**Kick-off: joint servo for college robot arms**

The regional training authority is fitting out its technical colleges with teaching robot arms and buys by tender. It needs a standard-size, high-torque hobby servo motor, supplied with its output horn. Most returns from its present stock are stripped drives and burnt motors, after students have jammed an arm. We expect to build 3,000 a year. Bids are compared on price, but flimsy units are excluded, so this is a mid-priced product.

**Performance at 7.4 V**
- 3.48 N m stalled, 1.16 N m rated, 312 deg/s running free, 180 degrees of commanded travel.
- Rated payload: 4.9 kg on a link 24 mm from the output axis.
- Play at the output no more than 0.5 degrees.
- A jammed servo protects itself within 10 s. Its supply branch gives 4.5 A at most.
- Students turn unpowered joints past the end of travel. That must not break the position sensing.

**What it fits**
- Panel opening 41 x 20.5 mm, with M4 cap screws on a 48 x 10 mm pattern.
- Existing arm parts with a 25-tooth, 5.9 mm servo spline and an M3 centre screw. Links bolt to the horn with M3 at 20 and 24 mm.
- A three-pin header: 0.64 mm square pins at 2.54 mm pitch, carrying ground, 4 to 8.4 V, and command pulses of 500 to 2,500 microseconds. The lead must reach 250 mm.
- At most 36 mm below the mounting face, 56 mm high overall with the horn, and 95 g with the horn.

**Use and upkeep**
- Workshop dust and wiping with a damp cloth, but no immersion.
- A college technician must be able to change drive parts with hand tools and without soldering.
- No holding brake is needed. The host cuts the supply in an emergency.

Processes and suppliers are open.

# The design

**1. Start from the jammed arm**

Stall sets the strength. At 24 mm, 3.48 N m is 145 N on the link; the rated 1.16 N m is 48 N, or 4.9 kg. The opening limits the body to 40 x 20 mm. With 0.9 mm walls, the gear room is 18.2 mm wide.

**2. Get 356:1 into 18.2 mm**

A brushed motor, 16 mm across and 20 long, gives 13 mN m stalled and 20,500 rpm. The output needs 312 deg/s, or 52 rpm, and a ratio of 356 gives 57.6. The difference is for drag in the gears; a winding for 18,500 rpm would leave nothing. Without losses the stall torque is 13 x 356 = 4.63 N m. The train must therefore be 75% efficient, or 93% in each of four stages, which greased spur gears can reach.

- A worm drive at about 40% would give 1.85 N m, so it loses.
- Three spur stages don't fit. With the last at 43:11, the other two need 9.5:1 each. A 9-tooth, module 0.3 pinion would then want a 26 mm wheel.

The four stages are 9:46, 11:49, 12:48 and 11:43. The first three are module 0.3 and the last is 0.4. Gears 1 and 3 share a centre pin, and gear 2 turns on a pin over the motor. Wheel 2 is a bell that covers the hood over the motor pinion, so this pin needs no floor space of its own.

**3. Make the last mesh survive a stall**

The last tooth force is 3.48 / 0.0086 = 405 N on a 5 mm face. Flank pressure is 474 x √(405 / (5 x 4.4) x 1.26) x 0.93 = 2,120 MPa stalled, and 1,230 MPa at a third of that torque. The 0.93 allows for neighbouring teeth that share the load part of the time. Case-hardened 16MnCr5 bears about 2,400 at rest and 1,500 for good. Wheel 1, with about 10 N on its teeth, sees 910 MPa stalled and 530 rated. It can stay in quenched and tempered 42CrMo4, which bears about 1,100 and 700.

A hob can't cut a pinion right beside a larger wheel. Each compound gear is therefore two pieces: the pinion's teeth are turned down to a stub and pressed into a matching toothed bore. The teeth carry the torque.

**4. Hold the output shaft at both ends of its gear**

Two bearings above the gear don't fit. Wheel 3 comes within 3.45 mm of the output axis, so 13 mm bearings must sit above it, and from there to the top of the boss is 5.8 mm against the 7.0 that two need. One open 686 bearing (6 x 13 x 3.5) sits in the roof. The other sits inside the output gear, on a hollow post 9.9 mm lower.

The 431 N normal tooth force puts 431 x 7.45 / 9.9 = 324 N on the lower bearing. A link pulling at the top face of the horn, the worst way, adds 145 x 10.65 / 9.9 = 156 N. The total of 480 N exceeds the 440 N static rating. The body has no width for a larger bearing under these teeth, so one of this size with a higher rating, perhaps full-complement, has to be fitted before release.

The shaft is weakest at the 4.8 mm groove under the spline, which has a 3 mm thread inside. Torsion there is 189 MPa. With link bending the equivalent stress is about 350 MPa, against about 600 at core yield.

**5. Spend the half degree of play carefully**

Teeth take 0.22 degrees, gear 3 on its pin 0.15, and gears 1 and 2 0.08. The output bearings bring the sum to about 0.50. Gear 3 matters most, so its bore is 2.025 mm on the 2 mm pin, against 2.03 for the others.

The case parts also set the centres. An eight-sided lip, 1.7 mm high with 0.015 mm of play, aligns the top case. Its faces and the wall round it are each held to 0.011 either way, so an extreme pair can bind by 0.007 and has to be matched.

The centre pin's foot stands in a 4 mm steel bush through the 3.5 mm deck, which halves the pressure that a bare 2 mm pin would put on the aluminium. The pin's own stress is estimated at 690 MPa stalled, still to be tested.

**6. Sense the output without end stops**

An endless 5 kilohm potentiometer sits under the deck. Its shaft passes up the 4.2 mm bore of the bearing post, and a split, springy blade enters a slot in the output gear. The blade adds no play, and turning past 180 degrees meets no stop.

**7. A case that carries bearings and heat**

A moulded plastic case would creep under a hot bearing post. Die casting needs tooling, and every seat would still be machined. At 3,000 a year I mill three pieces from 6061-T6:

- The middle case has a deck between the greased gears and the electronics.
- The top case carries the upper bearing, the pin bushes and the mounting ears.
- The cover closes the bottom.

At 480 N the post's foot sees 480 x 3.45 / 29.3 = 57 MPa, against 276 at yield. Four M2 x 30 screws clamp the stack from below, outside the joint seals.

**8. Clamp the horn to the spline**

The 6061-T6 horn is slit and closed by two M2 screws from opposite sides, with an M3 screw in the centre. Stall puts 1,265 N on the spline. Over 25 teeth, 0.45 mm deep and about 2 mm long, that is 56 MPa, against the same 276.

**9. Electronics, stall guard and lead**

A four-layer board lies beside the motor on ledges, tacked with silicone and pressed by a foam pad. It holds the current to 4.3 A, and cuts the drive after 8 s of stall or at 70 °C. Eight seconds at 32 W is about 255 J. Spread through a 15 g motor, that is roughly 39 K, but the heat arises in the 5 g rotor. Kept there, it is about 117 K, or 187 °C in a motor already at 70. Class F enamel bears 155, so a warm motor must be cut off sooner.

There is no fuse, so a jammed motor would overheat and burn if the firmware hung. A separate watchdog timer therefore lets the motor run only while the firmware's main loop keeps pulsing it, and switches the motor off 0.1 s after the last pulse.

The 300 mm ribbon leaves through a rubber grommet. Two motor wires and three sensor wires are soldered; the sensor wires have a loop so that the board can be lifted.

**Making**
- Case parts and horn: milled and anodised. The gear and bearing seats in each case part are cut in one set-up.
- Output gear: turned, slotted, broached, hobbed, case-hardened and ground. The broach runs out in the groove under the spline.
- Pinions: turned, reamed, hobbed and hardened. Their bores are gauged after pressing, and a few will be rejected as tight.
- Wheels: turned or parted from bar, broached and hobbed. Wheels 2 and 3 are case-hardened.
- Motor pinion: hobbed, hardened and bonded to a flatted shaft.
- Bushes: turned, brass above and steel in the deck.
- Control board: etched, populated, reflowed and varnished.
- Grommet: moulded nitrile. Pad and inspection seal: die-cut.
- Bought: motor, potentiometer, bearings, pins, shims, O-rings, screws and plug.

**Assembly**
1. Press the centre pin and its bush into the deck, then fit the second pin and the case seals.
2. Fit the motor and potentiometer from below.
3. Lay a shim on the hood, then stack gear 1, gear 2, the output gear with its bearing, a second shim and gear 3. Grease them.
4. Lower the top case, with its bushes, seal and bearing, over the shaft and pins.
5. Turn the servo over, thread the lead through the grommet, solder and seat the board, solder the motor wires to their tags last, close the cover over the grommet, and tighten the screws crosswise.
6. Calibrate, stick on the inspection seal, then fit the horn at mid-travel with its centre screw and clamp screws.

For service, remove the horn and the four case screws and lift off the top case. The gears come out in reverse order with all wires attached. The sensor slot fits either way round, so mark the output gear first.

**Check against the brief**
- Speed: to be tested. 20,500 / 356 = 57.6 rpm, or 345 deg/s without drag in the gears. The 33 deg/s to spare are a tenth of the speed, so drag may take a tenth of the motor's stall torque, or about 1.3 mN m at its shaft.
- Rated and stall torque: to be tested, as they rest on 75% efficiency. The lower bearing is over its static rating in the worst stall and must give way to a stronger one.
- Payload: 4.9 kg at 24 mm needs 1.15 N m, within the rated torque; to be tested with it.
- Travel: 180 degrees commanded; to be tested with the board. Turning past it meets no stop, met.
- Play: missed at the worst place. It is about 0.50 degrees as drawn and near 0.6 with wide bores. Gear 3 needs a tighter bore; whether one that is tight enough still runs free has to be tested, and more pinions will be rejected.
- Stall guard: set to cut at 8 s, too late for a warm winding. A shorter time has to be set; to be tested, with the winding temperature. Current: held to 4.3 A by the firmware; to be tested. If the firmware hangs, the watchdog has to switch the motor off within 0.1 s; to be tested.
- Opening, screw pattern, spline, horn holes and plug: met, with a 40 x 20 mm body for 41 x 20.5, 4.3 mm holes at 48 x 10, 25 teeth on 5.9 mm, M3 at 20 and 24, and 2.54 mm pitch. The servo tilts in lead first.
- Supply of 4 to 8.4 V and command pulses: the board is meant for both; to be tested.
- Lead: 300 mm for 250, met.
- Below the mounting face: 32.2 mm of 36, met. Overall: 50.5 mm of 56 over the horn screw, met.
- Mass: the pieces add up to about 86 g and the wires to about 4 g, or 90 g together. That leaves 5 g of the 95 for grease and the parts on the board, so the brief's limit isn't shown to be met until those are weighed.
- Dust and damp cloth: both joints, shaft and lead are sealed; to be tested.
- Drive parts changed without soldering: met for gears 1 to 3 and the output gear, missed for the motor. Its pinion is bonded on, so spare motors come with their pinion and wires already on, but the wires are soldered to the board, as are the sensor's. Both need plugs there; room for the plugs has to be worked out.
- Emergency: the host's supply is the motor's only one, so cutting it stops the drive, met.
- Price: not costed; to be worked out before the bid.

**Next**

The model that follows has neither the tighter bore for gear 3, the stronger bearing nor the plugs yet. Each of these six steps holds up its release.
1. Ream trial bores for gear 3 and measure the play.
2. Measure the drag with the bore chosen, and see that the output still reaches 312 deg/s.
3. Lay out the board for the watchdog and the plugs.
4. Jam a servo with that board, halt the firmware, and see that the watchdog cuts the current.
5. Fit a lower bearing rated above 480 N.
6. Set the stall time by the winding's class, and jam a warm servo.

design.py (build123d, millimetres) builds the pieces and their assembly, and ends with product, the parts list, where each made piece names the folder of its shop programs. Its other words: bodies: what moves as one, the first standing still; joins: how the copies of a body hold; joints: a tree, each at 0 in the pose drawn; couples: gears, screws, belts and cables; cables: drawn only; order: each copy with the way it comes from, and how far; show: about six seconds of the product at work; yearly: how many are made in a year; spec: the ratings, loads, sizes and flows of such a product; drives: what moves each axis; tools: tool points with their payload; tolerances: datums, sizes and fits that matter, by piece. Part 1 of 2:

FILE: design.py
"""Standard-size digital servo, 35 kg cm: milled aluminium case, four steel spur stages, clamping horn."""
from math import acos, cos, pi, radians, sin, sqrt, tan
from typing import NamedTuple

from build123d import *


# ---- Case. Heights of the middle and top case and of the gears count from the joint between the two.
CASE_L, CASE_W, CASE_R = 40, 20, 1.5
BASE_Z = 0.2  # the servo stands on its screw heads
COVER_H, MIDDLE_H = 5.4, 22.2
SHOULDER_H, DECK_H, BOSS_H = 12, 14.4, 15.4
SEAM_Z = BASE_Z + COVER_H
JOINT_Z = SEAM_Z + MIDDLE_H
OUTPUT_X = 10
DECK_INSET, DECK_R, DECK_NOSE_R = 1, 1, 2.5
SLOPE_X, SLOPE = -4, 4  # where the deck starts to fall, and its angle
LABEL_FROM, LABEL_L, LABEL_W, LABEL_R, LABEL_DEEP = 0.6, 12.4, 14.4, 1, 0.25
BOSS_D, BOSS_CHAMFER, TOP_CHAMFER, BASE_CHAMFER = 12.4, 0.7, 0.6, 0.3
EAR_SPAN, EAR_W, EAR_Z, EAR_T, EAR_R, EAR_BLEND = 55, 18, 4.4, 2.5, 1, 1.6
EAR_CHAMFER, EAR_PLAIN = 0.4, 1.7  # the chamfer stops short of the wall
MOUNT_L, MOUNT_W, MOUNT_D, MOUNT_SLOT, MOUNT_SLOT_R = 48, 10, 4.3, 2.6, 0.5  # standard servo mount, 48 x 10; it tilts, lead first, into an opening of 41 x 20.5
GROOVES, GROOVE_Z, GROOVE_PITCH, GROOVE_W, GROOVE_DEEP = 5, -4.4, 3.3, 1.1, 0.3
GROOVE_LONG, GROOVE_STEP, GROOVE_RUNOUT_R = 15, 2, 8
SCREW_L, SCREW_W = 35.8, 15.8
RECESS_R, RECESS_H = 1.9, 1.1
SCREW_CLEAR, SCREW_LONG, SCREW_PLAIN, SCREW_TAP, SCREW_DRILL = 2.4, 30, 5, 4.8, 6  # M2 case screws; they stand outside the case seals
WALL, ROOM_CORNER, ROOM_R, LEAD_IN = 0.9, 5.1, 4, 0.3  # eight-sided room inside the screws
LIP_H, LIP_PLAY, LIP_T, LIP_CHAMFER = 1.3, 0.04, 1.4, 0.15  # lip for the cover
REGISTER_H, REGISTER_PLAY = 1.7, 0.015  # lip for the top case, which lines up the bearings and the pins
REGISTER_BAND = 0.011  # each face of that lip and of the wall round it is held to this, either way
SEAL_CORD, SEAL_DEEP, SEAL_W, SEAL_AT = 0.6, 0.48, 0.8, 0.5  # O-ring grooves in the lips
COVER_FLOOR, REBATE_H, TRAY_INSET, TRAY_CORNER, TRAY_R = 1, 1.5, 0.7, 5, 2
CEILING, SPINE_Z, SPINE_W, ROOF_END_X, CORNER_R = 11.2, 10.1, 6, 2, 1.6  # inside of the top case
FLOOR_Z, UNDER_Z = -1.5, -5  # both faces of the gear deck
HOOD_D, HOOD_H, HOOD_ROOM_D, HOOD_ROOM_Z, WHEEL_ROOM = 6.4, 4.6, 4.2, 0.7, 0.2  # hood over the motor pinion
POST_D, POST_BORE, POST_SHOULDER_Z = 7, 4.2, 0.2  # post for the lower bearing
BAY_X, BAY_W, BAY_LEDGE, BAY_R, BAY_END_R = 0, 16, 0.9, 3.5, 3.2  # electronics bay

# ---- Gears: 46/9 x 49/11 x 48/12 x 43/11 = 356.0; 20,500 rpm at the motor gives 57.6 rpm before drag, and 52 rpm, 0.192 s per 60 deg, is needed.
# Play at the output: 0.22 deg from the teeth, 0.15 from gear 3 on its pin and 0.08 from gears 1 and 2 on theirs, of the 0.5 allowed.
# Case-hardened flanks bear 1500 MPa for good and 2400 at rest; the last mesh sees 1230 rated and 2120 stalled.


class Gear(NamedTuple):
    module: float
    teeth: int
    shift: float
    angle: float = 20
    topped: float = 0  # modules taken off the tips of a pinion that would end in an edge
    backlash: float = 0.015  # taken off the teeth

    @property
    def pitch(self):
        return self.module * self.teeth

    @property
    def tip(self):
        return self.pitch + 2 * self.module * (1 + self.shift - self.topped)

    @property
    def root(self):
        return self.pitch - 2 * self.module * (1.25 - self.shift)


MOTOR_PINION, WHEEL_1 = Gear(0.3, 9, 0.45, topped=0.1), Gear(0.3, 46, -0.45, backlash=0.045)  # this mesh lets the motor stand 0.08 off its place
PINION_1, WHEEL_2 = Gear(0.3, 11, 0.45, topped=0.05), Gear(0.3, 49, -0.45)
PINION_2, WHEEL_3 = Gear(0.3, 12, 0.5, topped=0.05), Gear(0.3, 48, -0.5)
PINION_3, OUTPUT_WHEEL = Gear(0.4, 11, 0.5, topped=0.05, backlash=0.01), Gear(0.4, 43, -0.5, backlash=0.01)
SPLINE = Gear(0.22, 25, -0.09, 30)  # 25T servo spline, 5.9 over the teeth
CENTRE_X = OUTPUT_X - (PINION_3.pitch + OUTPUT_WHEEL.pitch) / 2
SECOND_X = CENTRE_X - (PINION_2.pitch + WHEEL_3.pitch) / 2
MOTOR_X = CENTRE_X - (MOTOR_PINION.pitch + WHEEL_1.pitch) / 2
PIN_D, CENTRE_PIN_L, SECOND_PIN_L, SECOND_PIN_Z = 2, 18, 10, 2  # ISO 8734 m6 pins in H7 holes; the deck bush shrinks onto the first as it is pressed in, and the second is captive
PIN_RUN, PIN_RUN_CLOSE = 0.03, 0.025  # in grease; the shop hones no bore under 3, so the pinions are reamed before hardening and gauged once pressed into their wheels
PIN_PILOT, REAM_SHORT = 1.8, 0.5
SHIM_D, SHIM_BORE, SHIM_T = 3.5, 2.1, 0.2
BUSH_D, BUSH_L, BUSH_PLAY, BUSH_PILOT, FLANGE_D, FLANGE_T, PRESS = 4, 2, 0.02, 3.8, 5, 0.2, 0.02
DECK_BUSH_L = 3.4  # steel foot of the centre pin, through the whole deck
CENTRE_PIN_Z = FLOOR_Z - DECK_BUSH_L
END_FLOAT, STUB_PROUD, EDGE = 0.1, 0.1, 0.1


class CompoundGear(NamedTuple):
    """A pinion whose teeth, turned down to a stub, are pressed through its wheel; the teeth carry the torque, and the stack keeps the wheel on."""
    pinion: Gear
    wheel: Gear
    length: float
    stub_d: float
    pilot: float
    hub: float
    face: float
    play: float


GEAR_1 = CompoundGear(PINION_1, WHEEL_1, length=2.9, stub_d=3.7, pilot=2.9, hub=1, face=1, play=PIN_RUN)
GEAR_2 = CompoundGear(PINION_2, WHEEL_2, length=4.9, stub_d=3.9, pilot=3.2, hub=1.8, face=1, play=PIN_RUN)
GEAR_3 = CompoundGear(PINION_3, WHEEL_3, length=7.9, stub_d=4.8, pilot=3.9, hub=2.4, face=2.4, play=PIN_RUN_CLOSE)
BELL_D, BELL_BORE, BELL_DEEP = 8.8, 7, 4.6  # wheel 2 covers the hood
GEAR_1_Z = FLOOR_Z + FLANGE_T
GEAR_2_Z = HOOD_H + SHIM_T
GEAR_3_Z = GEAR_1_Z + GEAR_1.length + SHIM_T
MOTOR_PINION_Z, MOTOR_PINION_L, BOND_GAP = -2.2, 2.4, 0.03  # driven by the flat and bonded, as a press would split it

# ---- Output shaft, bearings and seal
BEARING_BORE, BEARING_D, BEARING_W, BEARING_RELIEF, RACE_D = 6, 13, 3.5, 11.5, 8.2  # open 686 (the shielded one is 5 wide), static rating 440 N
SEAT_D, JOURNAL_D = BEARING_D - 0.01, BEARING_BORE - 0.01  # N7 seats; shaft and post are g6
SEAT_RELIEF_D, SEAT_RELIEF_DEEP = 11, 0.2  # the top case bears on the outer ring only
OUTPUT_Z, SKIRT_D, SKIRT_H = POST_SHOULDER_Z, 15, 1.7  # a skirt under the teeth holds the lower bearing, 9.9 from the upper one
OUTPUT_FACE, COLLAR_D, COLLAR_R, RELIEF_DEEP = 5, 6.5, 0.5, 0.3
POST_TOP = POST_SHOULDER_Z + BEARING_W
COLLAR_Z = SPINE_Z - END_FLOAT  # closing the case puts no load on the bearings
SPLINE_TOP, SPLINE_L, SPLINE_CHAMFER = 19.8, 4.6, 0.4
RUNOUT_D, RUNOUT_R = 4.8, 0.5  # the spline is broached into a round groove inside the boss
SHAFT_TAP, SHAFT_DRILL = 6, 7  # M3
SLOT_L, SLOT_W, SLOT_R, SLOT_DEEP = 5.4, 2, 0.8, 1.8
BLADE_L, BLADE_SLIT, BLADE_SPRING = 4.1, 0.6, 0.04  # the sensor's split blade: each prong presses with 2 N, so it has no play and slides at 1 N
SHAFT_RING, SHAFT_RING_D, SHAFT_RING_H, SHAFT_CLEAR = (6, 1), 7.7, 1.2, 6.2

# ---- Bought units inside
MOTOR_D, MOTOR_L, MOTOR_POCKET_D = 16, 20, 16.3
MOTOR_BOSS_D, MOTOR_BOSS_H, MOTOR_BOSS_PLAY, MOTOR_BOSS_PILOT = 6, 1.2, 0.01, 5.8  # the bearing boss locates the motor in an H7 seat
MOTOR_SHAFT, MOTOR_FLAT, MOTOR_HOLES, MOTOR_TAGS, TAG_H = 1.5, 0.65, 11, 10, 1.1
POT_L, POT_W, POT_H, POT_HOLES, POT_EAR_D, POT_EAR_T = 11, 9, 4.5, 12.4, 3.2, 1.8
POT_PILOT_D, POT_PILOT_H, POT_SHAFT, POT_PIN_X, POT_PIN_PITCH, POT_PIN_L = 6, 1, 4, -4.5, 2.5, 2
SMALL_SCREW, SMALL_CLEAR, SPOT_D, SPOT_DEEP = 5, 1.8, 3.5, 0.3  # M1.6; like all the screws they go in with thread locker
BOARD_Z, BOARD_T, BOARD_PLAY = 5.7, 1, 0.15  # tacked to its ledges with silicone
LEAD_PAD_X, LEAD_PAD_PITCH, MOTOR_PAD, POT_PAD_X, POT_PAD_PITCH = 15.3, 1.9, (1.6, 4.4), 1.9, 1.4
PAD_X, PAD_L, PAD_W, PAD_R, PAD_T = 8.5, 8, 12, 1, 5  # foam, squeezed by a third under the parts of the board

# ---- Lead
LEAD_Z, WIRE_D = 3.5, 1.3
MOTOR_WIRE_D, POT_WIRE_D = 1, 0.7
GROMMET_OUT, GROMMET_GAP, GROMMET_W, GROMMET_H, GROMMET_STEP, GROMMET_RIB = 5.7, 0.5, 6.6, 4.2, 0.25, 1.2
GROMMET_R, BOOT_TIP_W, BOOT_TIP_H = 0.5, 5.6, 3
NECK_W, NECK_UNDER = 5.6, 1.3  # the part in the cover's notch
ANCHOR_W, ANCHOR_T, ANCHOR_PLAY = 7.6, 1.2, 0.05  # the collar behind the wall, shut in between the cover's floor and the lip
BEAD_W, BEAD_H, LEAD_GRIP, LEAD_WEB = 0.6, 0.25, 0.2, 0.6  # the bead seals in the notch, and the passage grips the lead
PLUG_L, PLUG_W, PLUG_H, PLUG_PITCH, PLUG_KEY = 14.5, 7.9, 2.7, 2.54, 0.6  # JR servo plug
PLUG_AT, PLUG_TURN = (-8.7, -26.8), 2
STICKER_D, STICKER_T = 11, 0.1

# ---- Horn; its heights count from its underside, and its arm lies along +x
HORN_Z, HORN_H, HUB_D, ARM_T, ARM_ROOT_W, ARM_TIP_W, ARM_BLEND = 16.5, 6, 14.8, 4, 8, 6.8, 8
LINK_HOLES, LINK_PAD_W = (20, 24), 5.6  # M3
SLIT_W, SLIT_END, SLIT_END_D = 0.4, 9, 2.5
HEAD_ROOM_D, HEAD_ROOM_H, HORN_CLEAR = 8, 1.8, 3.2
SPLINE_PILOT, SPLINE_PLAY, SPLINE_MOUTH_D = 5, 0.03, 6.2
CHIP_ROOM_D, CHIP_ROOM_W = 6.1, 0.7  # the broach runs out in a groove at the socket's floor
CLAMP_X, CLAMP_Z, CLAMP_SEAT, CLAMP_ROOM_W, CLAMP_ROOM_H, CLAMP_ROOM_R = (4.6, -5.3), 2.1, 4.6, 4.4, 4.3, 0.8
CLAMP_LONG, CLAMP_CLEAR = 8, 2.4  # M2
HORN_TURN = -3
TRAVEL, RATED, STALL, SPEED = 180, 1.16, 3.48, 312  # degrees, N m and degrees a second, at 7.4 V

UP = (Align.CENTER, Align.CENTER, Align.MIN)
DOWN = (Align.CENTER, Align.CENTER, Align.MAX)
CASE_SCREWS = [(sx * SCREW_L / 2, sy * SCREW_W / 2) for sx, sy in ((1, 1), (-1, 1), (-1, -1), (1, -1))]
MOTOR_SCREWS = [(MOTOR_X, side * MOTOR_HOLES / 2) for side in (1, -1)]
POT_SCREWS = [(OUTPUT_X, side * POT_HOLES / 2) for side in (1, -1)]
PINS = [(CENTRE_X, 0), (SECOND_X, 0)]
BUSH_HOLE_TOPS = (CENTRE_PIN_Z + CENTRE_PIN_L + 2 * END_FLOAT, SPINE_Z + BUSH_L + END_FLOAT + REAM_SHORT)
BOTTOM_Z = -MIDDLE_H
LEDGE_Z = BOARD_Z + BOARD_T - JOINT_Z
SLOPE_PLANE = Plane(origin=(SLOPE_X, 0, DECK_H), x_dir=(cos(radians(SLOPE)), 0, sin(radians(SLOPE))), z_dir=(-sin(radians(SLOPE)), 0, cos(radians(SLOPE))))


# ---------------------------------------------------------------- outlines
def level(z):
    return Plane.XY.offset(z)


def edges_at(part, z):
    return part.edges().filter_by(lambda e: abs(e.bounding_box().min.Z - z) < 1e-4 and e.bounding_box().size.Z < 1e-4)


def circles_at(part, z, d):
    return edges_at(part, z).filter_by(GeomType.CIRCLE).filter_by(lambda e: abs(2 * e.radius - d) < 1e-4)


def face_at(part, z):
    return part.faces().filter_by(Plane.XY).filter_by(lambda f: abs(f.center().Z - z) < 1e-4).sort_by(SortBy.AREA)[-1]


def octagon(half_l, half_w, corner):
    quarter = [(half_l, half_w - corner), (half_l - corner, half_w)]
    half = quarter + [(-x, y) for x, y in quarter[::-1]]
    return half + [(-x, -y) for x, y in half]


def room_outline(inset=0.0, corner=None, radius=None):
    """The room inside the case walls and the four screws, drawn in by inset."""
    with BuildSketch(mode=Mode.PRIVATE) as room:
        Polygon(*octagon(CASE_L / 2 - WALL - inset, CASE_W / 2 - WALL - inset, corner or ROOM_CORNER - inset * (2 - sqrt(2))), align=None)
        fillet(room.vertices(), radius or ROOM_R - inset)
    return room.sketch


def bay_outline(inset=0.0, ledge=0.0, near_r=CORNER_R, far_r=None):
    """The electronics bay beside the motor; ledge draws its far end in."""
    side = CASE_W / 2 - WALL - BAY_W / 2 + inset
    half_w, corner = BAY_W / 2 - inset, ROOM_CORNER - side * (2 - sqrt(2))
    with BuildSketch(mode=Mode.PRIVATE) as bay:
        far = octagon(CASE_L / 2 - WALL - side - ledge, half_w, corner)
        Polygon(*far[-2:], *far[:2], (BAY_X + inset, half_w), (BAY_X + inset, -half_w), align=None)
        fillet(bay.vertices().group_by(Axis.X)[0], near_r - inset)
        fillet(bay.vertices().filter_by(lambda v: v.X > OUTPUT_X), far_r or ROOM_R - side)
    return bay.sketch


def tray_outline():
    """The hollow of the cover, squared off at the lead's end for the grommet's collar."""
    with BuildSketch(mode=Mode.PRIVATE) as tray:
        add(room_outline(TRAY_INSET, TRAY_CORNER, TRAY_R))
        with Locations((CASE_L / 2 - WALL - TRAY_INSET, 0)):
            RectangleRounded(ANCHOR_W, ANCHOR_W + 2 * CORNER_R, CORNER_R, align=(Align.MAX, Align.CENTER))
    return tray.sketch


def roof_outline():
    """The relief in the roof, round the spine that runs from the far pin to the bearing."""
    with BuildSketch(mode=Mode.PRIVATE) as roof:
        add(room_outline())
        with Locations((ROOF_END_X, 0)):
            Rectangle(CASE_L, CASE_W, align=(Align.MAX, Align.CENTER), mode=Mode.INTERSECT)
        SlotCenterPoint((ROOF_END_X, 0), (SECOND_X, 0), SPINE_W, mode=Mode.SUBTRACT)
        fillet(roof.vertices().group_by(Axis.X)[-1], CORNER_R)
    return roof.sketch


def deck_outline():
    with BuildSketch(mode=Mode.PRIVATE) as deck:
        Rectangle(CASE_L - 2 * DECK_INSET, CASE_W - 2 * DECK_INSET)
        fillet(deck.vertices().group_by(Axis.X)[0], DECK_NOSE_R)
        fillet(deck.vertices().group_by(Axis.X)[-1], DECK_R)
    return deck.sketch


def hood_outline():
    """The boss for the second pin, cut back to clear wheel 1."""
    with BuildSketch(mode=Mode.PRIVATE) as hood:
        with Locations((SECOND_X, 0)):
            Circle(HOOD_D / 2)
        with Locations((CENTRE_X, 0)):
            Circle(WHEEL_1.tip / 2 + WHEEL_ROOM, mode=Mode.SUBTRACT)
    return hood.sketch


def ear_outline():
    """The case with both ears and their open holes."""
    with BuildSketch(mode=Mode.PRIVATE) as ears:
        RectangleRounded(CASE_L, CASE_W, CASE_R)
        RectangleRounded(EAR_SPAN, EAR_W, EAR_R)
        fillet(ears.vertices().filter_by(lambda v: abs(abs(v.Y) - EAR_W / 2) < 1e-4 and abs(v.X) < CASE_L / 2), EAR_BLEND)
        with GridLocations(MOUNT_L, MOUNT_W, 2, 2):
            Circle(MOUNT_D / 2, mode=Mode.SUBTRACT)
        with GridLocations(EAR_SPAN, MOUNT_W, 2, 2):
            Rectangle(EAR_SPAN - MOUNT_L, MOUNT_SLOT, mode=Mode.SUBTRACT)
        fillet(ears.vertices().filter_by(lambda v: abs(v.X) > EAR_SPAN / 2 - 1e-4 and abs(v.Y) < EAR_W / 2 - EAR_R - 1e-4), MOUNT_SLOT_R)
    return ears.sketch


def groove_ends(k):
    """How far groove k, from the top, runs along a long face: from its left end and from its right end."""
    return GROOVE_LONG - k * GROOVE_STEP, GROOVE_LONG - (GROOVES - 1 - k) * GROOVE_STEP


def groove_outline(k):
    """Groove k round the -x end; it runs out on the radius of its cutter."""
    left, right = groove_ends(k)
    runout = sqrt(GROOVE_RUNOUT_R**2 - (GROOVE_RUNOUT_R - GROOVE_DEEP) ** 2)
    ends = [(left - CASE_L / 2 - runout, -1), (right - CASE_L / 2 - runout, 1)]
    with BuildSketch(mode=Mode.PRIVATE) as groove:
        for x, side in ends:
            with Locations((x, 0)):
                Rectangle(CASE_L, CASE_W, align=(Align.MAX, Align.MIN if side > 0 else Align.MAX))
        RectangleRounded(CASE_L - 2 * GROOVE_DEEP, CASE_W - 2 * GROOVE_DEEP, CASE_R - GROOVE_DEEP, mode=Mode.SUBTRACT)
        with Locations(*[(x, side * (CASE_W / 2 - GROOVE_DEEP + GROOVE_RUNOUT_R)) for x, side in ends]):
            Circle(GROOVE_RUNOUT_R)
    return groove.sketch


def recess_outline():
    """The four corner recesses for the screw heads."""
    with BuildSketch(mode=Mode.PRIVATE) as recess:
        with GridLocations(SCREW_L + 2 * RECESS_R, SCREW_W + 2 * RECESS_R, 2, 2):
            RectangleRounded(4 * RECESS_R, 4 * RECESS_R, RECESS_R)
    return recess.sketch


def polar(r, angle):
    return r * cos(angle), r * sin(angle)


def teeth_outline(gear, tip=None, play=0.0):
    """Involute teeth, the first on +x; tip cuts them down to that diameter, and play widens them for a socket."""
    pressure = radians(gear.angle)
    base, root, top = gear.pitch / 2 * cos(pressure), gear.root / 2, (tip or gear.tip) / 2
    thickness = gear.module * (pi / 2 + 2 * gear.shift * tan(pressure)) - gear.backlash + play
    start = max(base, root)
    radii = [start + (top - start) * (k / 4) ** 1.5 for k in range(5)]
    rolls = [acos(min(base / r, 1)) for r in radii]
    flank = [(r, thickness / gear.pitch + tan(pressure) - pressure - tan(a) + a) for r, a in zip(radii, rolls)]
    foot, head, step = flank[0][1], flank[-1][1], 2 * pi / gear.teeth
    edges = []
    for middle in (k * step for k in range(gear.teeth)):
        for side in (-1, 1):
            edges.append(Edge.make_spline([Vector(polar(r, middle + side * half)) for r, half in flank]))
            if root < base:
                edges.append(Edge.make_line(polar(root, middle + side * foot), polar(base, middle + side * foot)))
        edges.append(Edge.make_three_point_arc(*[polar(top, middle + a) for a in (-head, 0, head)]))
        edges.append(Edge.make_three_point_arc(*[polar(root, middle + a) for a in (foot, step / 2, step - foot)]))
    face = Face(Wire(edges))
    return face if face.normal_at().Z > 0 else -face


def countersink(d, z):
    """A 90 deg cone that is d across at height z, and points down."""
    return Pos(0, 0, z) * Solid.make_cone(0, d / 2, d / 2, level(-d / 2))


def stub_bore(gear):
    """The toothed bore of a wheel, tight on its pinion's stub."""
    return teeth_outline(gear.pinion, tip=gear.stub_d - PRESS)


def spline_bore():
    return teeth_outline(SPLINE, tip=SPLINE.tip + SPLINE_PLAY, play=SPLINE_PLAY)


def motor_shaft_outline(play=0.0):
    """The motor's shaft with its flat."""
    with BuildSketch(mode=Mode.PRIVATE) as shaft:
        Circle((MOTOR_SHAFT + play) / 2)
        with Locations((MOTOR_FLAT + play / 2, 0)):
            Rectangle(MOTOR_SHAFT, MOTOR_SHAFT, align=(Align.MIN, Align.CENTER), mode=Mode.SUBTRACT)
    return shaft.sketch


def passage_outline():
    """The way for the ribbon through the grommet, tight on its three cores."""
    with BuildSketch(mode=Mode.PRIVATE) as passage:
        with GridLocations(WIRE_D, 0, 3, 1):
            Circle((WIRE_D - LEAD_GRIP) / 2)
        Rectangle(2 * WIRE_D, LEAD_WEB)
    return passage.sketch


def passage_mouth():
    """The funnel at the grommet's tip, through which the ribbon is threaded."""
    with BuildPart(mode=Mode.PRIVATE) as mouth:
        for depth, flare in ((2 * LEAD_IN, 0), (0, 2 * EDGE)):
            with BuildSketch(Plane.YZ.offset(GROMMET_OUT - depth)):
                SlotOverall(3 * WIRE_D + 2 * flare, WIRE_D + 2 * flare)
        loft()
    return mouth.part


def horn_outline():
    with BuildSketch(mode=Mode.PRIVATE) as horn:
        with BuildLine():
            lean = (ARM_ROOT_W - ARM_TIP_W) / 2 / (LINK_HOLES[-1] - HUB_D / 2)
            root, tip = ARM_TIP_W / 2 + lean * LINK_HOLES[-1], Vector(LINK_HOLES[-1], 0)
            corner = Vector(lean, 1).normalized() * ARM_TIP_W / 2
            Polyline(tip + corner, (0, root), (0, -root), tip + (corner.X, -corner.Y))
            ThreePointArc(tip + (corner.X, -corner.Y), tip + (ARM_TIP_W / 2, 0), tip + corner)
        make_face()
        Circle(HUB_D / 2)
        fillet(horn.vertices().filter_by(lambda v: 0 < v.X < HUB_D / 2 - 0.1), ARM_BLEND)
    return horn.sketch


def clamp_plane(x):
    """The seat of the clamp screw at x: the front one comes from -y, the rear one from +y."""
    side = -1 if x > 0 else 1
    return Plane(origin=(x, side * CLAMP_SEAT, CLAMP_Z), x_dir=(-side, 0, 0), z_dir=(0, side, 0))


# ---------------------------------------------------------------- case
def make_top_case():
    with BuildPart() as ears:
        with BuildSketch(level(EAR_Z)):
            add(ear_outline())
        extrude(amount=EAR_T)
        chamfer(edges_at(ears, EAR_Z + EAR_T), EAR_CHAMFER)
        with BuildSketch(level(EAR_Z)):
            add(ear_outline())
            Rectangle(CASE_L + 2 * EAR_PLAIN, CASE_W, mode=Mode.INTERSECT)
        extrude(amount=EAR_T)
    with BuildPart() as deck:
        with BuildSketch(level(SHOULDER_H)):
            add(deck_outline())
        extrude(amount=DECK_H - SHOULDER_H)
        split(bisect_by=SLOPE_PLANE, keep=Keep.BOTTOM)
        chamfer(deck.edges().filter_by(lambda e: e.bounding_box().min.Z > SHOULDER_H + 0.1 and not (abs(e.center().X - SLOPE_X) < 0.01 and abs(e.center().Y) < 1)), TOP_CHAMFER)
        with BuildSketch(SLOPE_PLANE):
            with Locations((-LABEL_FROM - LABEL_L / 2, 0)):
                RectangleRounded(LABEL_L, LABEL_W, LABEL_R)
        extrude(amount=-LABEL_DEEP, mode=Mode.SUBTRACT)
    with BuildPart() as top:
        with BuildSketch():
            RectangleRounded(CASE_L, CASE_W, CASE_R)
        extrude(amount=SHOULDER_H)
        chamfer(edges_at(top, SHOULDER_H), TOP_CHAMFER)
        add([ears.part, deck.part])
        with Locations((OUTPUT_X, 0, DECK_H)):
            Cylinder(BOSS_D / 2, BOSS_H - DECK_H, align=UP)
        chamfer(edges_at(top, BOSS_H), BOSS_CHAMFER)
        # Gear room, with a spine under the roof that carries the bearing and both bushes
        with BuildSketch():
            add(room_outline())
        extrude(amount=SPINE_Z, mode=Mode.SUBTRACT)
        chamfer(face_at(top, 0).inner_wires()[0].edges(), LEAD_IN)
        with BuildSketch(level(SPINE_Z)):
            add(roof_outline())
        extrude(amount=CEILING - SPINE_Z, mode=Mode.SUBTRACT)
        with Locations((OUTPUT_X, 0, SPINE_Z)):
            Cylinder(SEAT_D / 2, BEARING_W, align=UP, mode=Mode.SUBTRACT)
            Cylinder(SEAT_RELIEF_D / 2, BEARING_W + SEAT_RELIEF_DEEP, align=UP, mode=Mode.SUBTRACT)
            Cylinder(SHAFT_RING_D / 2, BEARING_W + SHAFT_RING_H, align=UP, mode=Mode.SUBTRACT)
            Cylinder(SHAFT_CLEAR / 2, BOSS_H, align=UP, mode=Mode.SUBTRACT)
        for (x, y), end in zip(PINS, BUSH_HOLE_TOPS):
            with Locations((x, y, SPINE_Z)):
                Cylinder(BUSH_D / 2, BUSH_L + END_FLOAT, align=UP, mode=Mode.SUBTRACT)
                Cylinder(BUSH_PILOT / 2, end - SPINE_Z, align=UP, mode=Mode.SUBTRACT)
        chamfer(circles_at(top, SPINE_Z, SEAT_D) + circles_at(top, SPINE_Z, BUSH_D), LEAD_IN)
        with Locations(*CASE_SCREWS):
            Cylinder(1, SCREW_TAP, align=UP, mode=Mode.SUBTRACT)
            Cylinder(0.8, SCREW_DRILL, align=UP, mode=Mode.SUBTRACT)
    return top.part


def locating_lip(height, play):  # with its seal groove
    with BuildPart(mode=Mode.PRIVATE) as lip:
        with BuildSketch():
            add(room_outline(play))
        extrude(amount=height)
        chamfer(edges_at(lip, height), LIP_CHAMFER)
        with BuildSketch(level(SEAL_AT)):
            add(room_outline())
            add(room_outline(SEAL_DEEP), mode=Mode.SUBTRACT)
        extrude(amount=SEAL_W / 2, both=True, mode=Mode.SUBTRACT)
    return lip.part


def make_middle_case():
    register, lip = locating_lip(REGISTER_H, REGISTER_PLAY), locating_lip(LIP_H, LIP_PLAY)
    with BuildPart() as middle:
        with BuildSketch():
            RectangleRounded(CASE_L, CASE_W, CASE_R)
        extrude(amount=-MIDDLE_H)
        for k in range(GROOVES):
            with BuildSketch(level(GROOVE_Z - k * GROOVE_PITCH)):
                with PolarLocations(0, 2):
                    add(groove_outline(k))
            extrude(amount=GROOVE_W / 2, both=True, mode=Mode.SUBTRACT)
        add(register)
        with Locations(Location((0, 0, BOTTOM_Z), (180, 0, 0))):
            add(lip)
        # Gear deck with the hood for pin 2 and the post for the lower bearing
        with BuildSketch(level(FLOOR_Z)):
            add(room_outline(LIP_T))
        extrude(amount=REGISTER_H - FLOOR_Z, mode=Mode.SUBTRACT)
        with BuildSketch(level(FLOOR_Z)):
            add(hood_outline())
        extrude(amount=HOOD_H - FLOOR_Z)
        with Locations((OUTPUT_X, 0, FLOOR_Z)):
            Cylinder(POST_D / 2, POST_SHOULDER_Z - FLOOR_Z, align=UP)
            Cylinder(JOURNAL_D / 2, POST_TOP - FLOOR_Z, align=UP)
        chamfer(circles_at(middle, POST_TOP, JOURNAL_D), LEAD_IN)
        for x, end, d, pilot in ((CENTRE_X, UNDER_Z - END_FLOAT, BUSH_D, BUSH_PILOT), (SECOND_X, SECOND_PIN_Z, PIN_D, PIN_PILOT)):
            with Locations((x, 0, end)):
                Cylinder(d / 2, HOOD_H - end, align=UP, mode=Mode.SUBTRACT)
                Cylinder(pilot / 2, REAM_SHORT, align=DOWN, mode=Mode.SUBTRACT)
        chamfer(circles_at(middle, FLOOR_Z, BUSH_D) + circles_at(middle, HOOD_H, PIN_D), LEAD_IN)
        # Motor pocket and electronics bay, with ledges for the board
        with Locations((MOTOR_X, 0, UNDER_Z)):
            Cylinder(MOTOR_POCKET_D / 2, MIDDLE_H, align=DOWN, mode=Mode.SUBTRACT)
            Cylinder(MOTOR_BOSS_D / 2, MOTOR_BOSS_H + 2 * END_FLOAT, align=UP, mode=Mode.SUBTRACT)
            Cylinder(MOTOR_BOSS_PILOT / 2, MOTOR_BOSS_H + 2 * END_FLOAT + REAM_SHORT, align=UP, mode=Mode.SUBTRACT)
            Cylinder(HOOD_ROOM_D / 2, HOOD_ROOM_Z - UNDER_Z, align=UP, mode=Mode.SUBTRACT)
        with BuildSketch(level(UNDER_Z)):
            add(bay_outline(ledge=BAY_LEDGE, near_r=BAY_R, far_r=BAY_END_R))
        extrude(amount=-MIDDLE_H, mode=Mode.SUBTRACT)
        with BuildSketch(level(LEDGE_Z)):
            add(bay_outline())
        extrude(amount=-MIDDLE_H, mode=Mode.SUBTRACT)
        chamfer([edge for mouth in face_at(middle, BOTTOM_Z - LIP_H).inner_wires() for edge in mouth.edges()], LEAD_IN)
        with Locations((OUTPUT_X, 0, UNDER_Z)):
            Cylinder(POT_PILOT_D / 2, POT_PILOT_H + 2 * END_FLOAT, align=UP, mode=Mode.SUBTRACT)
            Cylinder(POST_BORE / 2, POST_TOP - UNDER_Z, align=UP, mode=Mode.SUBTRACT)
        with Locations(level(FLOOR_Z)):
            with Locations(*MOTOR_SCREWS):
                CounterBoreHole(SMALL_CLEAR / 2, SPOT_D / 2, SPOT_DEEP, FLOOR_Z - UNDER_Z)
            with Locations(*POT_SCREWS):
                Hole(0.8, FLOOR_Z - UNDER_Z)
        with Locations(*CASE_SCREWS):
            Hole(SCREW_CLEAR / 2, MIDDLE_H)
    return middle.part


def make_bottom_cover():
    with BuildPart() as cover:
        with BuildSketch():
            RectangleRounded(CASE_L, CASE_W, CASE_R)
        extrude(amount=COVER_H)
        chamfer(edges_at(cover, 0), BASE_CHAMFER)
        with BuildSketch():
            add(recess_outline())
        extrude(amount=RECESS_H, mode=Mode.SUBTRACT)
        # Rebate for the lip, tray, and the notch for the grommet
        with BuildSketch(level(COVER_H)):
            add(room_outline())
        extrude(amount=-REBATE_H, mode=Mode.SUBTRACT)
        chamfer(face_at(cover, COVER_H).inner_wires()[0].edges(), LEAD_IN)
        with BuildSketch(level(COVER_FLOOR)):
            add(tray_outline())
        extrude(amount=COVER_H, mode=Mode.SUBTRACT)
        with Locations((CASE_L / 2, 0, LEAD_Z - NECK_UNDER - BASE_Z)):
            Box(NECK_W, NECK_W, COVER_H, align=UP, mode=Mode.SUBTRACT)
        with Locations(*CASE_SCREWS):
            Cylinder(SCREW_CLEAR / 2, COVER_H, align=UP, mode=Mode.SUBTRACT)
    return cover.part


def make_horn():
    socket = SPLINE_TOP - HORN_Z
    with BuildPart() as horn:
        with BuildSketch(level(HORN_H)):
            add(horn_outline())
        extrude(amount=-ARM_T)
        with BuildSketch():
            Circle(HUB_D / 2)
            SlotCenterPoint((sum(LINK_HOLES) / 2, 0), (LINK_HOLES[-1], 0), LINK_PAD_W)
        extrude(amount=HORN_H - ARM_T)
        # 25T spline socket
        Cylinder(SPLINE_PILOT / 2, socket, align=UP, mode=Mode.SUBTRACT)
        extrude(spline_bore(), amount=socket, mode=Mode.SUBTRACT)
        add(countersink(SPLINE_MOUTH_D, 0), rotation=(180, 0, 0), mode=Mode.SUBTRACT)
        with Locations(level(socket)):
            Cylinder(CHIP_ROOM_D / 2, CHIP_ROOM_W, align=DOWN, mode=Mode.SUBTRACT)
        with Locations(level(HORN_H)):
            CounterBoreHole(HORN_CLEAR / 2, HEAD_ROOM_D / 2, HEAD_ROOM_H)
            with Locations(*[(x, 0) for x in LINK_HOLES]):
                Hole(1.5)
            with Locations((SLIT_END, 0)):
                Hole(SLIT_END_D / 2)
        with Locations((SLIT_END, 0)):
            Box(SLIT_END + HUB_D, SLIT_W, HORN_H, align=(Align.MAX, Align.CENTER, Align.MIN), mode=Mode.SUBTRACT)
        for x in CLAMP_X:
            with BuildSketch(clamp_plane(x)):
                with Locations((0, CLAMP_ROOM_H - CLAMP_Z)):
                    RectangleRounded(CLAMP_ROOM_W, HORN_H, CLAMP_ROOM_R, align=(Align.CENTER, Align.MAX))
            extrude(amount=HUB_D / 2, mode=Mode.SUBTRACT)
            with Locations(clamp_plane(x)):
                Hole(CLAMP_CLEAR / 2, CLAMP_SEAT)
                Hole(1, HUB_D)
    return horn.part


# ---------------------------------------------------------------- gear train
def make_output_gear():
    shoulder, top, roof = COLLAR_Z - OUTPUT_Z, SPLINE_TOP - OUTPUT_Z, BEARING_W + RELIEF_DEEP
    with BuildPart() as spline:
        extrude(teeth_outline(SPLINE), amount=SPLINE_L)
        with BuildSketch(Plane.XZ):
            r = SPLINE.tip / 2
            Polygon((r - SPLINE_CHAMFER, SPLINE_L), (r + EDGE, SPLINE_L - SPLINE_CHAMFER - EDGE), (r + EDGE, SPLINE_L), align=None)
        revolve(axis=Axis.Z, mode=Mode.SUBTRACT)
    with BuildPart() as gear:
        Cylinder(SKIRT_D / 2, SKIRT_H, align=UP)
        extrude(level(SKIRT_H) * teeth_outline(OUTPUT_WHEEL), amount=OUTPUT_FACE)
        Cylinder(COLLAR_D / 2, shoulder, align=UP)
        fillet(circles_at(gear, SKIRT_H + OUTPUT_FACE, COLLAR_D), COLLAR_R)
        Cylinder(JOURNAL_D / 2, top - SPLINE_L, align=UP)
        with Locations((0, 0, top - SPLINE_L)):
            add(spline.part)
        with BuildSketch(Plane.XZ):
            with Locations((RUNOUT_D / 2, top - SPLINE_L)):
                SlotOverall(JOURNAL_D, 2 * RUNOUT_R, align=(Align.MIN, Align.CENTER))
        revolve(axis=Axis.Z, mode=Mode.SUBTRACT)
        Cylinder(SEAT_D / 2, BEARING_W, align=UP, mode=Mode.SUBTRACT)
        Cylinder(BEARING_RELIEF / 2, roof, align=UP, mode=Mode.SUBTRACT)
        chamfer(circles_at(gear, 0, SEAT_D), LEAD_IN)
        with BuildSketch(level(roof)):
            RectangleRounded(SLOT_L, SLOT_W, SLOT_R)
        extrude(amount=SLOT_DEEP, mode=Mode.SUBTRACT)
        chamfer(face_at(gear, roof).inner_wires()[0].edges(), LEAD_IN)
        with Locations(level(top)):
            CounterSinkHole(1.5, 1.5 + LEAD_IN, SHAFT_TAP, counter_sink_angle=90)
            Hole(1.25, SHAFT_DRILL)
    return gear.part


def make_pinion(gear):
    """The stub stands on z = 0, and its teeth are pointed to find the wheel's."""
    r, stub = gear.stub_d / 2, gear.hub + STUB_PROUD
    with BuildPart() as pinion:
        extrude(teeth_outline(gear.pinion), amount=gear.length)
        with BuildSketch(Plane.XZ):
            Polygon((r - LEAD_IN, 0), (gear.pinion.tip, 0), (gear.pinion.tip, stub), (r, stub), (r, LEAD_IN), align=None)
        revolve(axis=Axis.Z, mode=Mode.SUBTRACT)
        Cylinder((PIN_D + gear.play) / 2, gear.length, align=UP, mode=Mode.SUBTRACT)
    return pinion.part


def make_flat_wheel(gear):
    """The pinion enters from above."""
    with BuildPart() as wheel:
        extrude(teeth_outline(gear.wheel), amount=gear.face)
        Cylinder(gear.pilot / 2, gear.face, align=UP, mode=Mode.SUBTRACT)
        extrude(stub_bore(gear), amount=gear.face, mode=Mode.SUBTRACT)
        add(countersink(gear.stub_d + EDGE, gear.face), mode=Mode.SUBTRACT)
    return wheel.part


def make_pinion_1():
    return make_pinion(GEAR_1)


def make_pinion_2():
    return make_pinion(GEAR_2)


def make_pinion_3():
    return make_pinion(GEAR_3)


def make_wheel_1():
    return make_flat_wheel(GEAR_1)


def make_wheel_2():
    height = BELL_DEEP + GEAR_2.hub
    with BuildPart() as wheel:
        extrude(teeth_outline(WHEEL_2), amount=GEAR_2.face)
        Cylinder(BELL_D / 2, height, align=UP)
        Cylinder(BELL_BORE / 2, BELL_DEEP, align=UP, mode=Mode.SUBTRACT)
        chamfer(circles_at(wheel, height, BELL_D) + circles_at(wheel, 0, BELL_BORE), LEAD_IN)
        Cylinder(GEAR_2.pilot / 2, height, align=UP, mode=Mode.SUBTRACT)
        extrude(stub_bore(GEAR_2), amount=height, mode=Mode.SUBTRACT)
        add(countersink(GEAR_2.stub_d + EDGE, height), mode=Mode.SUBTRACT)
    return wheel.part


def make_wheel_3():
    return make_flat_wheel(GEAR_3)


def make_motor_pinion():
    with BuildPart() as pinion:
        extrude(teeth_outline(MOTOR_PINION), amount=MOTOR_PINION_L)
        extrude(motor_shaft_outline(BOND_GAP), amount=MOTOR_PINION_L, mode=Mode.SUBTRACT)
    return pinion.part


def make_bush(length, bore):
    with BuildPart() as bush:
        Cylinder(FLANGE_D / 2, FLANGE_T, align=DOWN)
        Cylinder((BUSH_D + PRESS) / 2, length, align=UP)
        Hole(bore / 2)
        chamfer(circles_at(bush, length, BUSH_D + PRESS) + circles_at(bush, -FLANGE_T, bore), LEAD_IN)
    return bush.part


def make_pin_bush():
    return make_bush(BUSH_L, PIN_D + BUSH_PLAY)


def make_deck_bush():
    return make_bush(DECK_BUSH_L, PIN_D)


# ---------------------------------------------------------------- board, pad, grommet, seal
def make_control_board():
    with BuildPart() as board:
        extrude(bay_outline(BOARD_PLAY), amount=BOARD_T)
    return board.part


def make_board_pad():
    with BuildPart() as pad:
        with BuildSketch():
            RectangleRounded(PAD_L, PAD_W, PAD_R)
        extrude(amount=PAD_T)
    return pad.part


def make_grommet():
    """The origin lies on the end face of the case, in the middle of the lead."""
    inner, ribbon = WALL + TRAY_INSET, 3 * WIRE_D - LEAD_GRIP
    under, over = LEAD_Z - BASE_Z - COVER_FLOOR - ANCHOR_PLAY, SEAM_Z - LIP_H - LEAD_Z - ANCHOR_PLAY
    inward = (Align.MAX, Align.CENTER, Align.MIN)
    with BuildPart() as grommet:
        with BuildSketch(Plane.YZ.offset(GROMMET_GAP)):
            RectangleRounded(GROMMET_W, GROMMET_H, GROMMET_R)
        extrude(amount=GROMMET_RIB)
        with BuildSketch(Plane.YZ.offset(GROMMET_GAP + GROMMET_RIB)):
            RectangleRounded(GROMMET_W - 2 * GROMMET_STEP, GROMMET_H - 2 * GROMMET_STEP, GROMMET_R)
        with BuildSketch(Plane.YZ.offset(GROMMET_OUT)):
            RectangleRounded(BOOT_TIP_W, BOOT_TIP_H, GROMMET_R)
        loft()
        # Neck in the cover's notch, and the collar behind the wall; under the lip both are open to the ribbon
        with Locations((GROMMET_GAP, 0, -NECK_UNDER)):
            Box(GROMMET_GAP + inner, NECK_W, NECK_UNDER + over, align=inward)
            Box(GROMMET_GAP + WALL, NECK_W, 2 * NECK_UNDER, align=inward)
        Box(WALL, NECK_W, SEAM_Z - LEAD_Z, align=inward)
        with Locations((-WALL / 2, 0, -NECK_UNDER - BEAD_H)):
            Box(BEAD_W, NECK_W + 2 * BEAD_H, SEAM_Z - LEAD_Z + NECK_UNDER + 2 * BEAD_H, align=UP)
        with Locations((-inner, 0, -under)):
            Box(ANCHOR_T, ANCHOR_W, under + over, align=inward)
        with Locations((-WALL, 0, 0)):
            Box(TRAY_INSET + ANCHOR_T, ribbon, over, align=inward, mode=Mode.SUBTRACT)
        with BuildSketch(Plane.YZ):
            add(passage_outline())
        extrude(amount=GROMMET_OUT, both=True, mode=Mode.SUBTRACT)
        add(passage_mouth(), mode=Mode.SUBTRACT)
    return grommet.part


def make_inspection_seal():
    with BuildPart() as sticker:
        Cylinder(STICKER_D / 2, STICKER_T, align=UP)
    return sticker.part


# ---------------------------------------------------------------- bought parts
def make_case_seal():  # O-ring 30 x 0.6, as it lies in the groove of a lip
    path = room_outline(SEAL_DEEP / 2).wire()
    with BuildPart() as seal:
        with BuildSketch(Plane(origin=path @ 0, z_dir=path % 0)):
            Circle(SEAL_CORD / 2)
        sweep(path=path)
    return seal.part


def make_o_ring(bore, cord):
    with BuildPart() as ring:
        Torus((bore + cord) / 2, cord / 2)
    return ring.part


def make_pan_screw(d, length, head_d, head_h):
    with BuildPart() as screw:
        Cylinder(head_d / 2, head_h, align=UP)
        fillet(edges_at(screw, head_h), 0.65 * head_h)
        Cylinder(d / 2, length, align=DOWN)
        chamfer(edges_at(screw, -length), 0.12 * d)
        with BuildSketch(Plane.XZ, Plane.YZ):
            Polygon((-0.15 * d, 0.25 * head_h), (0.15 * d, 0.25 * head_h), (0.55 * d, head_h), (-0.55 * d, head_h), align=None)
        extrude(amount=0.1 * d, both=True, mode=Mode.SUBTRACT)
    return screw.part


def make_clamp_screw():  # ISO 4762 M2
    with BuildPart() as screw:
        Cylinder(1.9, 2, align=UP)
        chamfer(edges_at(screw, 2), 0.2)
        Cylinder(1, CLAMP_LONG, align=DOWN)
        chamfer(edges_at(screw, -CLAMP_LONG), 0.24)
        with BuildSketch(level(2)):
            RegularPolygon(0.75, 6, major_radius=False)
        extrude(amount=-1.1, mode=Mode.SUBTRACT)
    return screw.part


def make_gear_pin(length):
    with BuildPart() as pin:
        Cylinder(PIN_D / 2, length, align=UP)
        chamfer(pin.edges().filter_by(GeomType.CIRCLE), 0.2)
    return pin.part


def make_thrust_shim():
    with BuildPart() as shim:
        Cylinder(SHIM_D / 2, SHIM_T, align=UP)
        Hole(SHIM_BORE / 2)
    return shim.part


def make_inner_ring():
    with BuildPart() as ring:
        Cylinder(RACE_D / 2, BEARING_W, align=UP)
        Hole(BEARING_BORE / 2)
    return ring.part


def make_outer_ring():
    with BuildPart() as ring:
        Cylinder(BEARING_D / 2, BEARING_W, align=UP)
        Hole(RACE_D / 2 + 0.03)
        with Locations(level(0), level(BEARING_W)):
            Cylinder(BEARING_RELIEF / 2, 2 * RELIEF_DEEP, mode=Mode.SUBTRACT)
    return ring.part


ARMATURE_D, ARMATURE_Z, ARMATURE_L, COMMUTATOR_D, MOTOR_END = 11, -3, 11, 4, 2


def make_motor():  # can, magnets and brush cap; the front face is z = 0
    with BuildPart() as motor:
        Cylinder(MOTOR_D / 2, MOTOR_L, align=DOWN)
        chamfer(motor.edges().filter_by(GeomType.CIRCLE), LEAD_IN)
        with Locations((0, 0, -MOTOR_L - TAG_H)):
            Cylinder((MOTOR_BOSS_D - MOTOR_BOSS_PLAY) / 2, TAG_H + MOTOR_L + MOTOR_BOSS_H, align=UP)
            with GridLocations(0, MOTOR_TAGS, 1, 2):
                Box(0.3, 1.6, TAG_H, align=UP)
        chamfer(edges_at(motor, MOTOR_BOSS_H), LEAD_IN)
        with Locations((0, 0, ARMATURE_Z + EDGE)):
            Cylinder(ARMATURE_D / 2 + 0.25, MOTOR_L + ARMATURE_Z + EDGE - MOTOR_END, align=DOWN, mode=Mode.SUBTRACT)
        with Locations(level(MOTOR_BOSS_H)):
            Hole(MOTOR_SHAFT / 2 + 0.02, MOTOR_BOSS_H + MOTOR_L)
        with GridLocations(0, MOTOR_HOLES, 1, 2):
            Cylinder(0.8, 2.4, align=DOWN, mode=Mode.SUBTRACT)
    return motor.part


def make_motor_rotor():
    flat_from = MOTOR_PINION_Z - UNDER_Z
    with BuildPart() as rotor:
        with Locations((0, 0, flat_from)):
            Cylinder(MOTOR_SHAFT / 2, flat_from + MOTOR_L - EDGE, align=DOWN)
        with BuildSketch(level(flat_from)):
            add(motor_shaft_outline())
        extrude(amount=MOTOR_PINION_L)
        with Locations((0, 0, ARMATURE_Z)):
            Cylinder(ARMATURE_D / 2, ARMATURE_L, align=DOWN)
            Cylinder(COMMUTATOR_D / 2, MOTOR_L + ARMATURE_Z - MOTOR_END - EDGE, align=DOWN)
    return rotor.part


WIPER_D, WIPER_Z, WIPER_T, WIPER_FLOAT = 7, -1.5, 1.5, 0.15  # the rotor floats further each way than the output gear


def make_potentiometer():  # the mounting face is z = 0
    with BuildPart() as pot:
        with BuildSketch():
            RectangleRounded(POT_L, POT_W, 1)
        extrude(amount=-POT_H)
        with BuildSketch():
            SlotCenterToCenter(POT_HOLES, POT_EAR_D, rotation=90)
        extrude(amount=-POT_EAR_T)
        Cylinder(POT_PILOT_D / 2 - 0.025, POT_PILOT_H, align=UP)
        chamfer(edges_at(pot, POT_PILOT_H), LEAD_IN)
        with Locations((POT_PIN_X, 0, -POT_H)):
            with GridLocations(0, POT_PIN_PITCH, 1, 3):
                Box(0.3, 0.8, POT_PIN_L, align=DOWN)
        with GridLocations(0, POT_HOLES, 1, 2):
            Hole(SMALL_CLEAR / 2)
        with Locations((0, 0, WIPER_Z + WIPER_FLOAT)):
            Cylinder(WIPER_D / 2 + 0.05, WIPER_T + 2 * WIPER_FLOAT, align=DOWN, mode=Mode.SUBTRACT)
            Cylinder(POT_SHAFT / 2 + 0.02, POT_H, align=UP, mode=Mode.SUBTRACT)
    return pot.part


def make_sensor_shaft():
    blade = POST_TOP + RELIEF_DEEP + SLOT_DEEP - 2 * END_FLOAT - BLADE_L - UNDER_Z
    with BuildPart() as shaft:
        with Locations((0, 0, WIPER_Z)):
            Cylinder(WIPER_D / 2, WIPER_T, align=DOWN)
            Cylinder(POT_SHAFT / 2, blade - WIPER_Z, align=UP)
        with BuildSketch(level(blade)):
            Circle(POT_SHAFT / 2)
            Rectangle(POT_SHAFT + 1, SLOT_W + 2 * BLADE_SPRING, mode=Mode.INTERSECT)
        extrude(amount=BLADE_L)
        chamfer(shaft.edges().group_by(Axis.Z)[-1].filter_by(Axis.X), LEAD_IN)
        with Locations((0, 0, blade)):
            Box(POT_SHAFT + 1, BLADE_SLIT, BLADE_L, align=UP, mode=Mode.SUBTRACT)
    return shaft.part


CONTACT_W, PLUG_NOSE, PLUG_WINDOW_X, PLUG_WINDOW_L, PLUG_LATCH_L, PLUG_LINE_X = 1.8, 0.8, 4, 1.6, 3.6, 9.7

def make_plug_housing():
    """The mouth is at x = 0, and the latch windows look up."""
    with BuildPart() as plug:
        Box(PLUG_L, PLUG_W, PLUG_H, align=(Align.MIN, Align.CENTER, Align.MIN))
        chamfer(plug.edges().filter_by(Axis.X).group_by(Axis.Z)[0], PLUG_KEY)
        with Locations(*[(0, k * PLUG_PITCH, PLUG_H / 2) for k in (-1, 0, 1)]):
            Box(2 * PLUG_L, 1.1, 1.1, mode=Mode.SUBTRACT)
            with Locations((PLUG_NOSE, 0, 0)):
                Box(PLUG_L, CONTACT_W, CONTACT_W, align=(Align.MIN, Align.CENTER, Align.CENTER), mode=Mode.SUBTRACT)
        with BuildSketch(level(PLUG_H)):
            with Locations(*[(PLUG_WINDOW_X, k * PLUG_PITCH) for k in (-1, 0, 1)]):
                Rectangle(PLUG_WINDOW_L + PLUG_LATCH_L, CONTACT_W, align=(Align.MIN, Align.CENTER))
                with Locations((PLUG_WINDOW_L, 0)):
                    Rectangle(PLUG_LATCH_L, 1.2, align=(Align.MIN, Align.CENTER), mode=Mode.SUBTRACT)
        extrude(amount=-PLUG_H / 2, mode=Mode.SUBTRACT)
        with Locations(*[(PLUG_LINE_X, side * PLUG_W / 2, 0) for side in (1, -1)]):
            Box(0.4, 0.3, PLUG_H, align=UP, mode=Mode.SUBTRACT)
    return plug.part


def make_plug_contact():
    """A socket for a 0.64 mm square pin, with its latch and crimp."""
    length, along = PLUG_L - 2 * PLUG_NOSE, (Align.MIN, Align.CENTER, Align.CENTER)
    with BuildPart() as contact:
        Box(length, CONTACT_W, CONTACT_W, align=along)
        Box(length / 2, 0.7, 0.7, align=along, mode=Mode.SUBTRACT)
        with Locations((PLUG_WINDOW_X - PLUG_NOSE, 0, CONTACT_W / 2)):
            Box(PLUG_WINDOW_L, 1.2, 0.3, align=(Align.MIN, Align.CENTER, Align.MIN))
        with Locations(Plane.YZ.offset(length)):
            Hole(WIRE_D / 2, 3)
    return contact.part


# ---------------------------------------------------------------- places
def mate(gear, turn, other, toward):
    """The turn of the gear that meshes with this one, and lies in the direction toward."""
    return toward + 180 + 180 / other.teeth - (turn - toward) * gear.teeth / other.teeth


OUTPUT_TURN = 180 + HORN_TURN
GEAR_3_TURN = mate(OUTPUT_WHEEL, OUTPUT_TURN, PINION_3, 180)
GEAR_2_TURN = mate(WHEEL_3, GEAR_3_TURN, PINION_2, 180)
GEAR_1_TURN = mate(WHEEL_2, GEAR_2_TURN, PINION_1, 0)
ROTOR_TURN = mate(WHEEL_1, GEAR_1_TURN, MOTOR_PINION, 180)
FLIP = Rot(180, 0, 0)


def at(x, z, turn=0.0, y=0.0):
    """A place at height z over the upper case joint."""
    return Location((x, y, JOINT_Z + z), (0, 0, turn))


HORN_PLACE = at(OUTPUT_X, HORN_Z, OUTPUT_TURN)
PLUG_PLACE = Location((*PLUG_AT, 0), (0, 0, PLUG_TURN))
HEAD_Z = BASE_Z + RECESS_H

if __name__ == "__main__":
    case_screw, small_screw = make_pan_screw(2, SCREW_LONG, 3.5, 1.3), make_pan_screw(1.6, SMALL_SCREW, 3.2, 1.3)
    clamp_screw, case_seal = make_clamp_screw(), make_case_seal()
    inner_ring, outer_ring, shim, bush, contact = make_inner_ring(), make_outer_ring(), make_thrust_shim(), make_pin_bush(), make_plug_contact()
    assembly = Compound(children=[
        at(0, 0) * make_middle_case(),  # Middle case-1
        at(0, 0) * make_top_case(),  # Top case-1
        Location((0, 0, BASE_Z)) * make_bottom_cover(),  # Bottom cover-1
        *[at(0, z) * case_seal for z in (SEAL_AT, BOTTOM_Z - SEAL_AT)],  # Case seal
        *[Location((x, y, HEAD_Z)) * FLIP * case_screw for x, y in CASE_SCREWS],  # Case screw
        at(MOTOR_X, UNDER_Z) * make_motor(),  # Motor-1
        at(MOTOR_X, UNDER_Z, ROTOR_TURN) * make_motor_rotor(),  # Motor rotor-1
        at(MOTOR_X, MOTOR_PINION_Z, ROTOR_TURN) * make_motor_pinion(),  # Motor pinion-1
        *[at(x, FLOOR_Z - SPOT_DEEP, y=y) * small_screw for x, y in MOTOR_SCREWS],  # Motor screw
        at(CENTRE_X, FLOOR_Z) * FLIP * make_deck_bush(),  # Deck bush-1
        at(CENTRE_X, CENTRE_PIN_Z) * make_gear_pin(CENTRE_PIN_L),  # Centre pin-1
        at(SECOND_X, SECOND_PIN_Z) * make_gear_pin(SECOND_PIN_L),  # Second pin-1
        *[at(x, z - SHIM_T) * shim for x, z in ((SECOND_X, GEAR_2_Z), (CENTRE_X, GEAR_3_Z))],  # Thrust shim
        *[at(x, SPINE_Z) * bush for x, y in PINS],  # Pin bush
        at(CENTRE_X, GEAR_1_Z, GEAR_1_TURN) * make_pinion_1(),  # Pinion 1-1
        at(CENTRE_X, GEAR_1_Z + STUB_PROUD, GEAR_1_TURN) * make_wheel_1(),  # Wheel 1-1
        at(SECOND_X, GEAR_2_Z, GEAR_2_TURN) * make_pinion_2(),  # Pinion 2-1
        at(SECOND_X, GEAR_2_Z + STUB_PROUD - BELL_DEEP, GEAR_2_TURN) * make_wheel_2(),  # Wheel 2-1
        at(CENTRE_X, GEAR_3_Z + GEAR_3.length, GEAR_3_TURN) * FLIP * make_pinion_3(),  # Pinion 3-1
        at(CENTRE_X, GEAR_3_Z + GEAR_3.length - STUB_PROUD, GEAR_3_TURN) * FLIP * make_wheel_3(),  # Wheel 3-1
        at(OUTPUT_X, OUTPUT_Z, OUTPUT_TURN) * make_output_gear(),  # Output gear-1
        *[at(OUTPUT_X, z) * inner_ring for z in (OUTPUT_Z, SPINE_Z)],  # Bearing inner ring
        *[at(OUTPUT_X, z) * outer_ring for z in (OUTPUT_Z, SPINE_Z)],  # Bearing outer ring
        at(OUTPUT_X, SPINE_Z + BEARING_W + SHAFT_RING_H / 2) * make_o_ring(*SHAFT_RING),  # Shaft seal-1
        HORN_PLACE * make_horn(),  # Horn-1
        HORN_PLACE * Pos(0, 0, HORN_H - HEAD_ROOM_H) * make_pan_screw(3, 6, 5.5, 2),  # Horn screw-1
        *[HORN_PLACE * clamp_plane(x).location * clamp_screw for x in CLAMP_X],  # Clamp screw
        at(OUTPUT_X, UNDER_Z) * make_potentiometer(),  # Potentiometer-1
        at(OUTPUT_X, UNDER_Z, OUTPUT_TURN) * make_sensor_shaft(),  # Potentiometer shaft-1
        *[at(x, UNDER_Z - POT_EAR_T, y=y) * FLIP * small_screw for x, y in POT_SCREWS],  # Sensor screw
        Location((0, 0, BOARD_Z)) * make_control_board(),  # Control board-1
        Location((PAD_X, 0, BASE_Z + COVER_FLOOR)) * make_board_pad(),  # Board pad-1
        Location((CASE_L / 2, 0, LEAD_Z)) * make_grommet(),  # Grommet-1
        Location((-CASE_L / 2, 0, BASE_Z + STICKER_D / 2), (0, -90, 0)) * make_inspection_seal(),  # Inspection seal-1
        PLUG_PLACE * make_plug_housing(),  # Plug housing-1
        *[PLUG_PLACE * Pos(PLUG_NOSE, k * PLUG_PITCH, PLUG_H / 2) * contact for k in (-1, 0, 1)],  # Plug contact
    ])


# ---------------------------------------------------------------- wiring
def wire(d, finish, *points):
    return {"d": d, "finish": finish, "through": [["case", list(place), list(way)] for place, way in points]}


LOOP_X, LOOP_R, BEND_R = 143, 12.6, 3 * WIRE_D  # the turn of the 300 mm lead
SLACK_R = 3 * POT_WIRE_D  # the loop that lets the board be lifted out
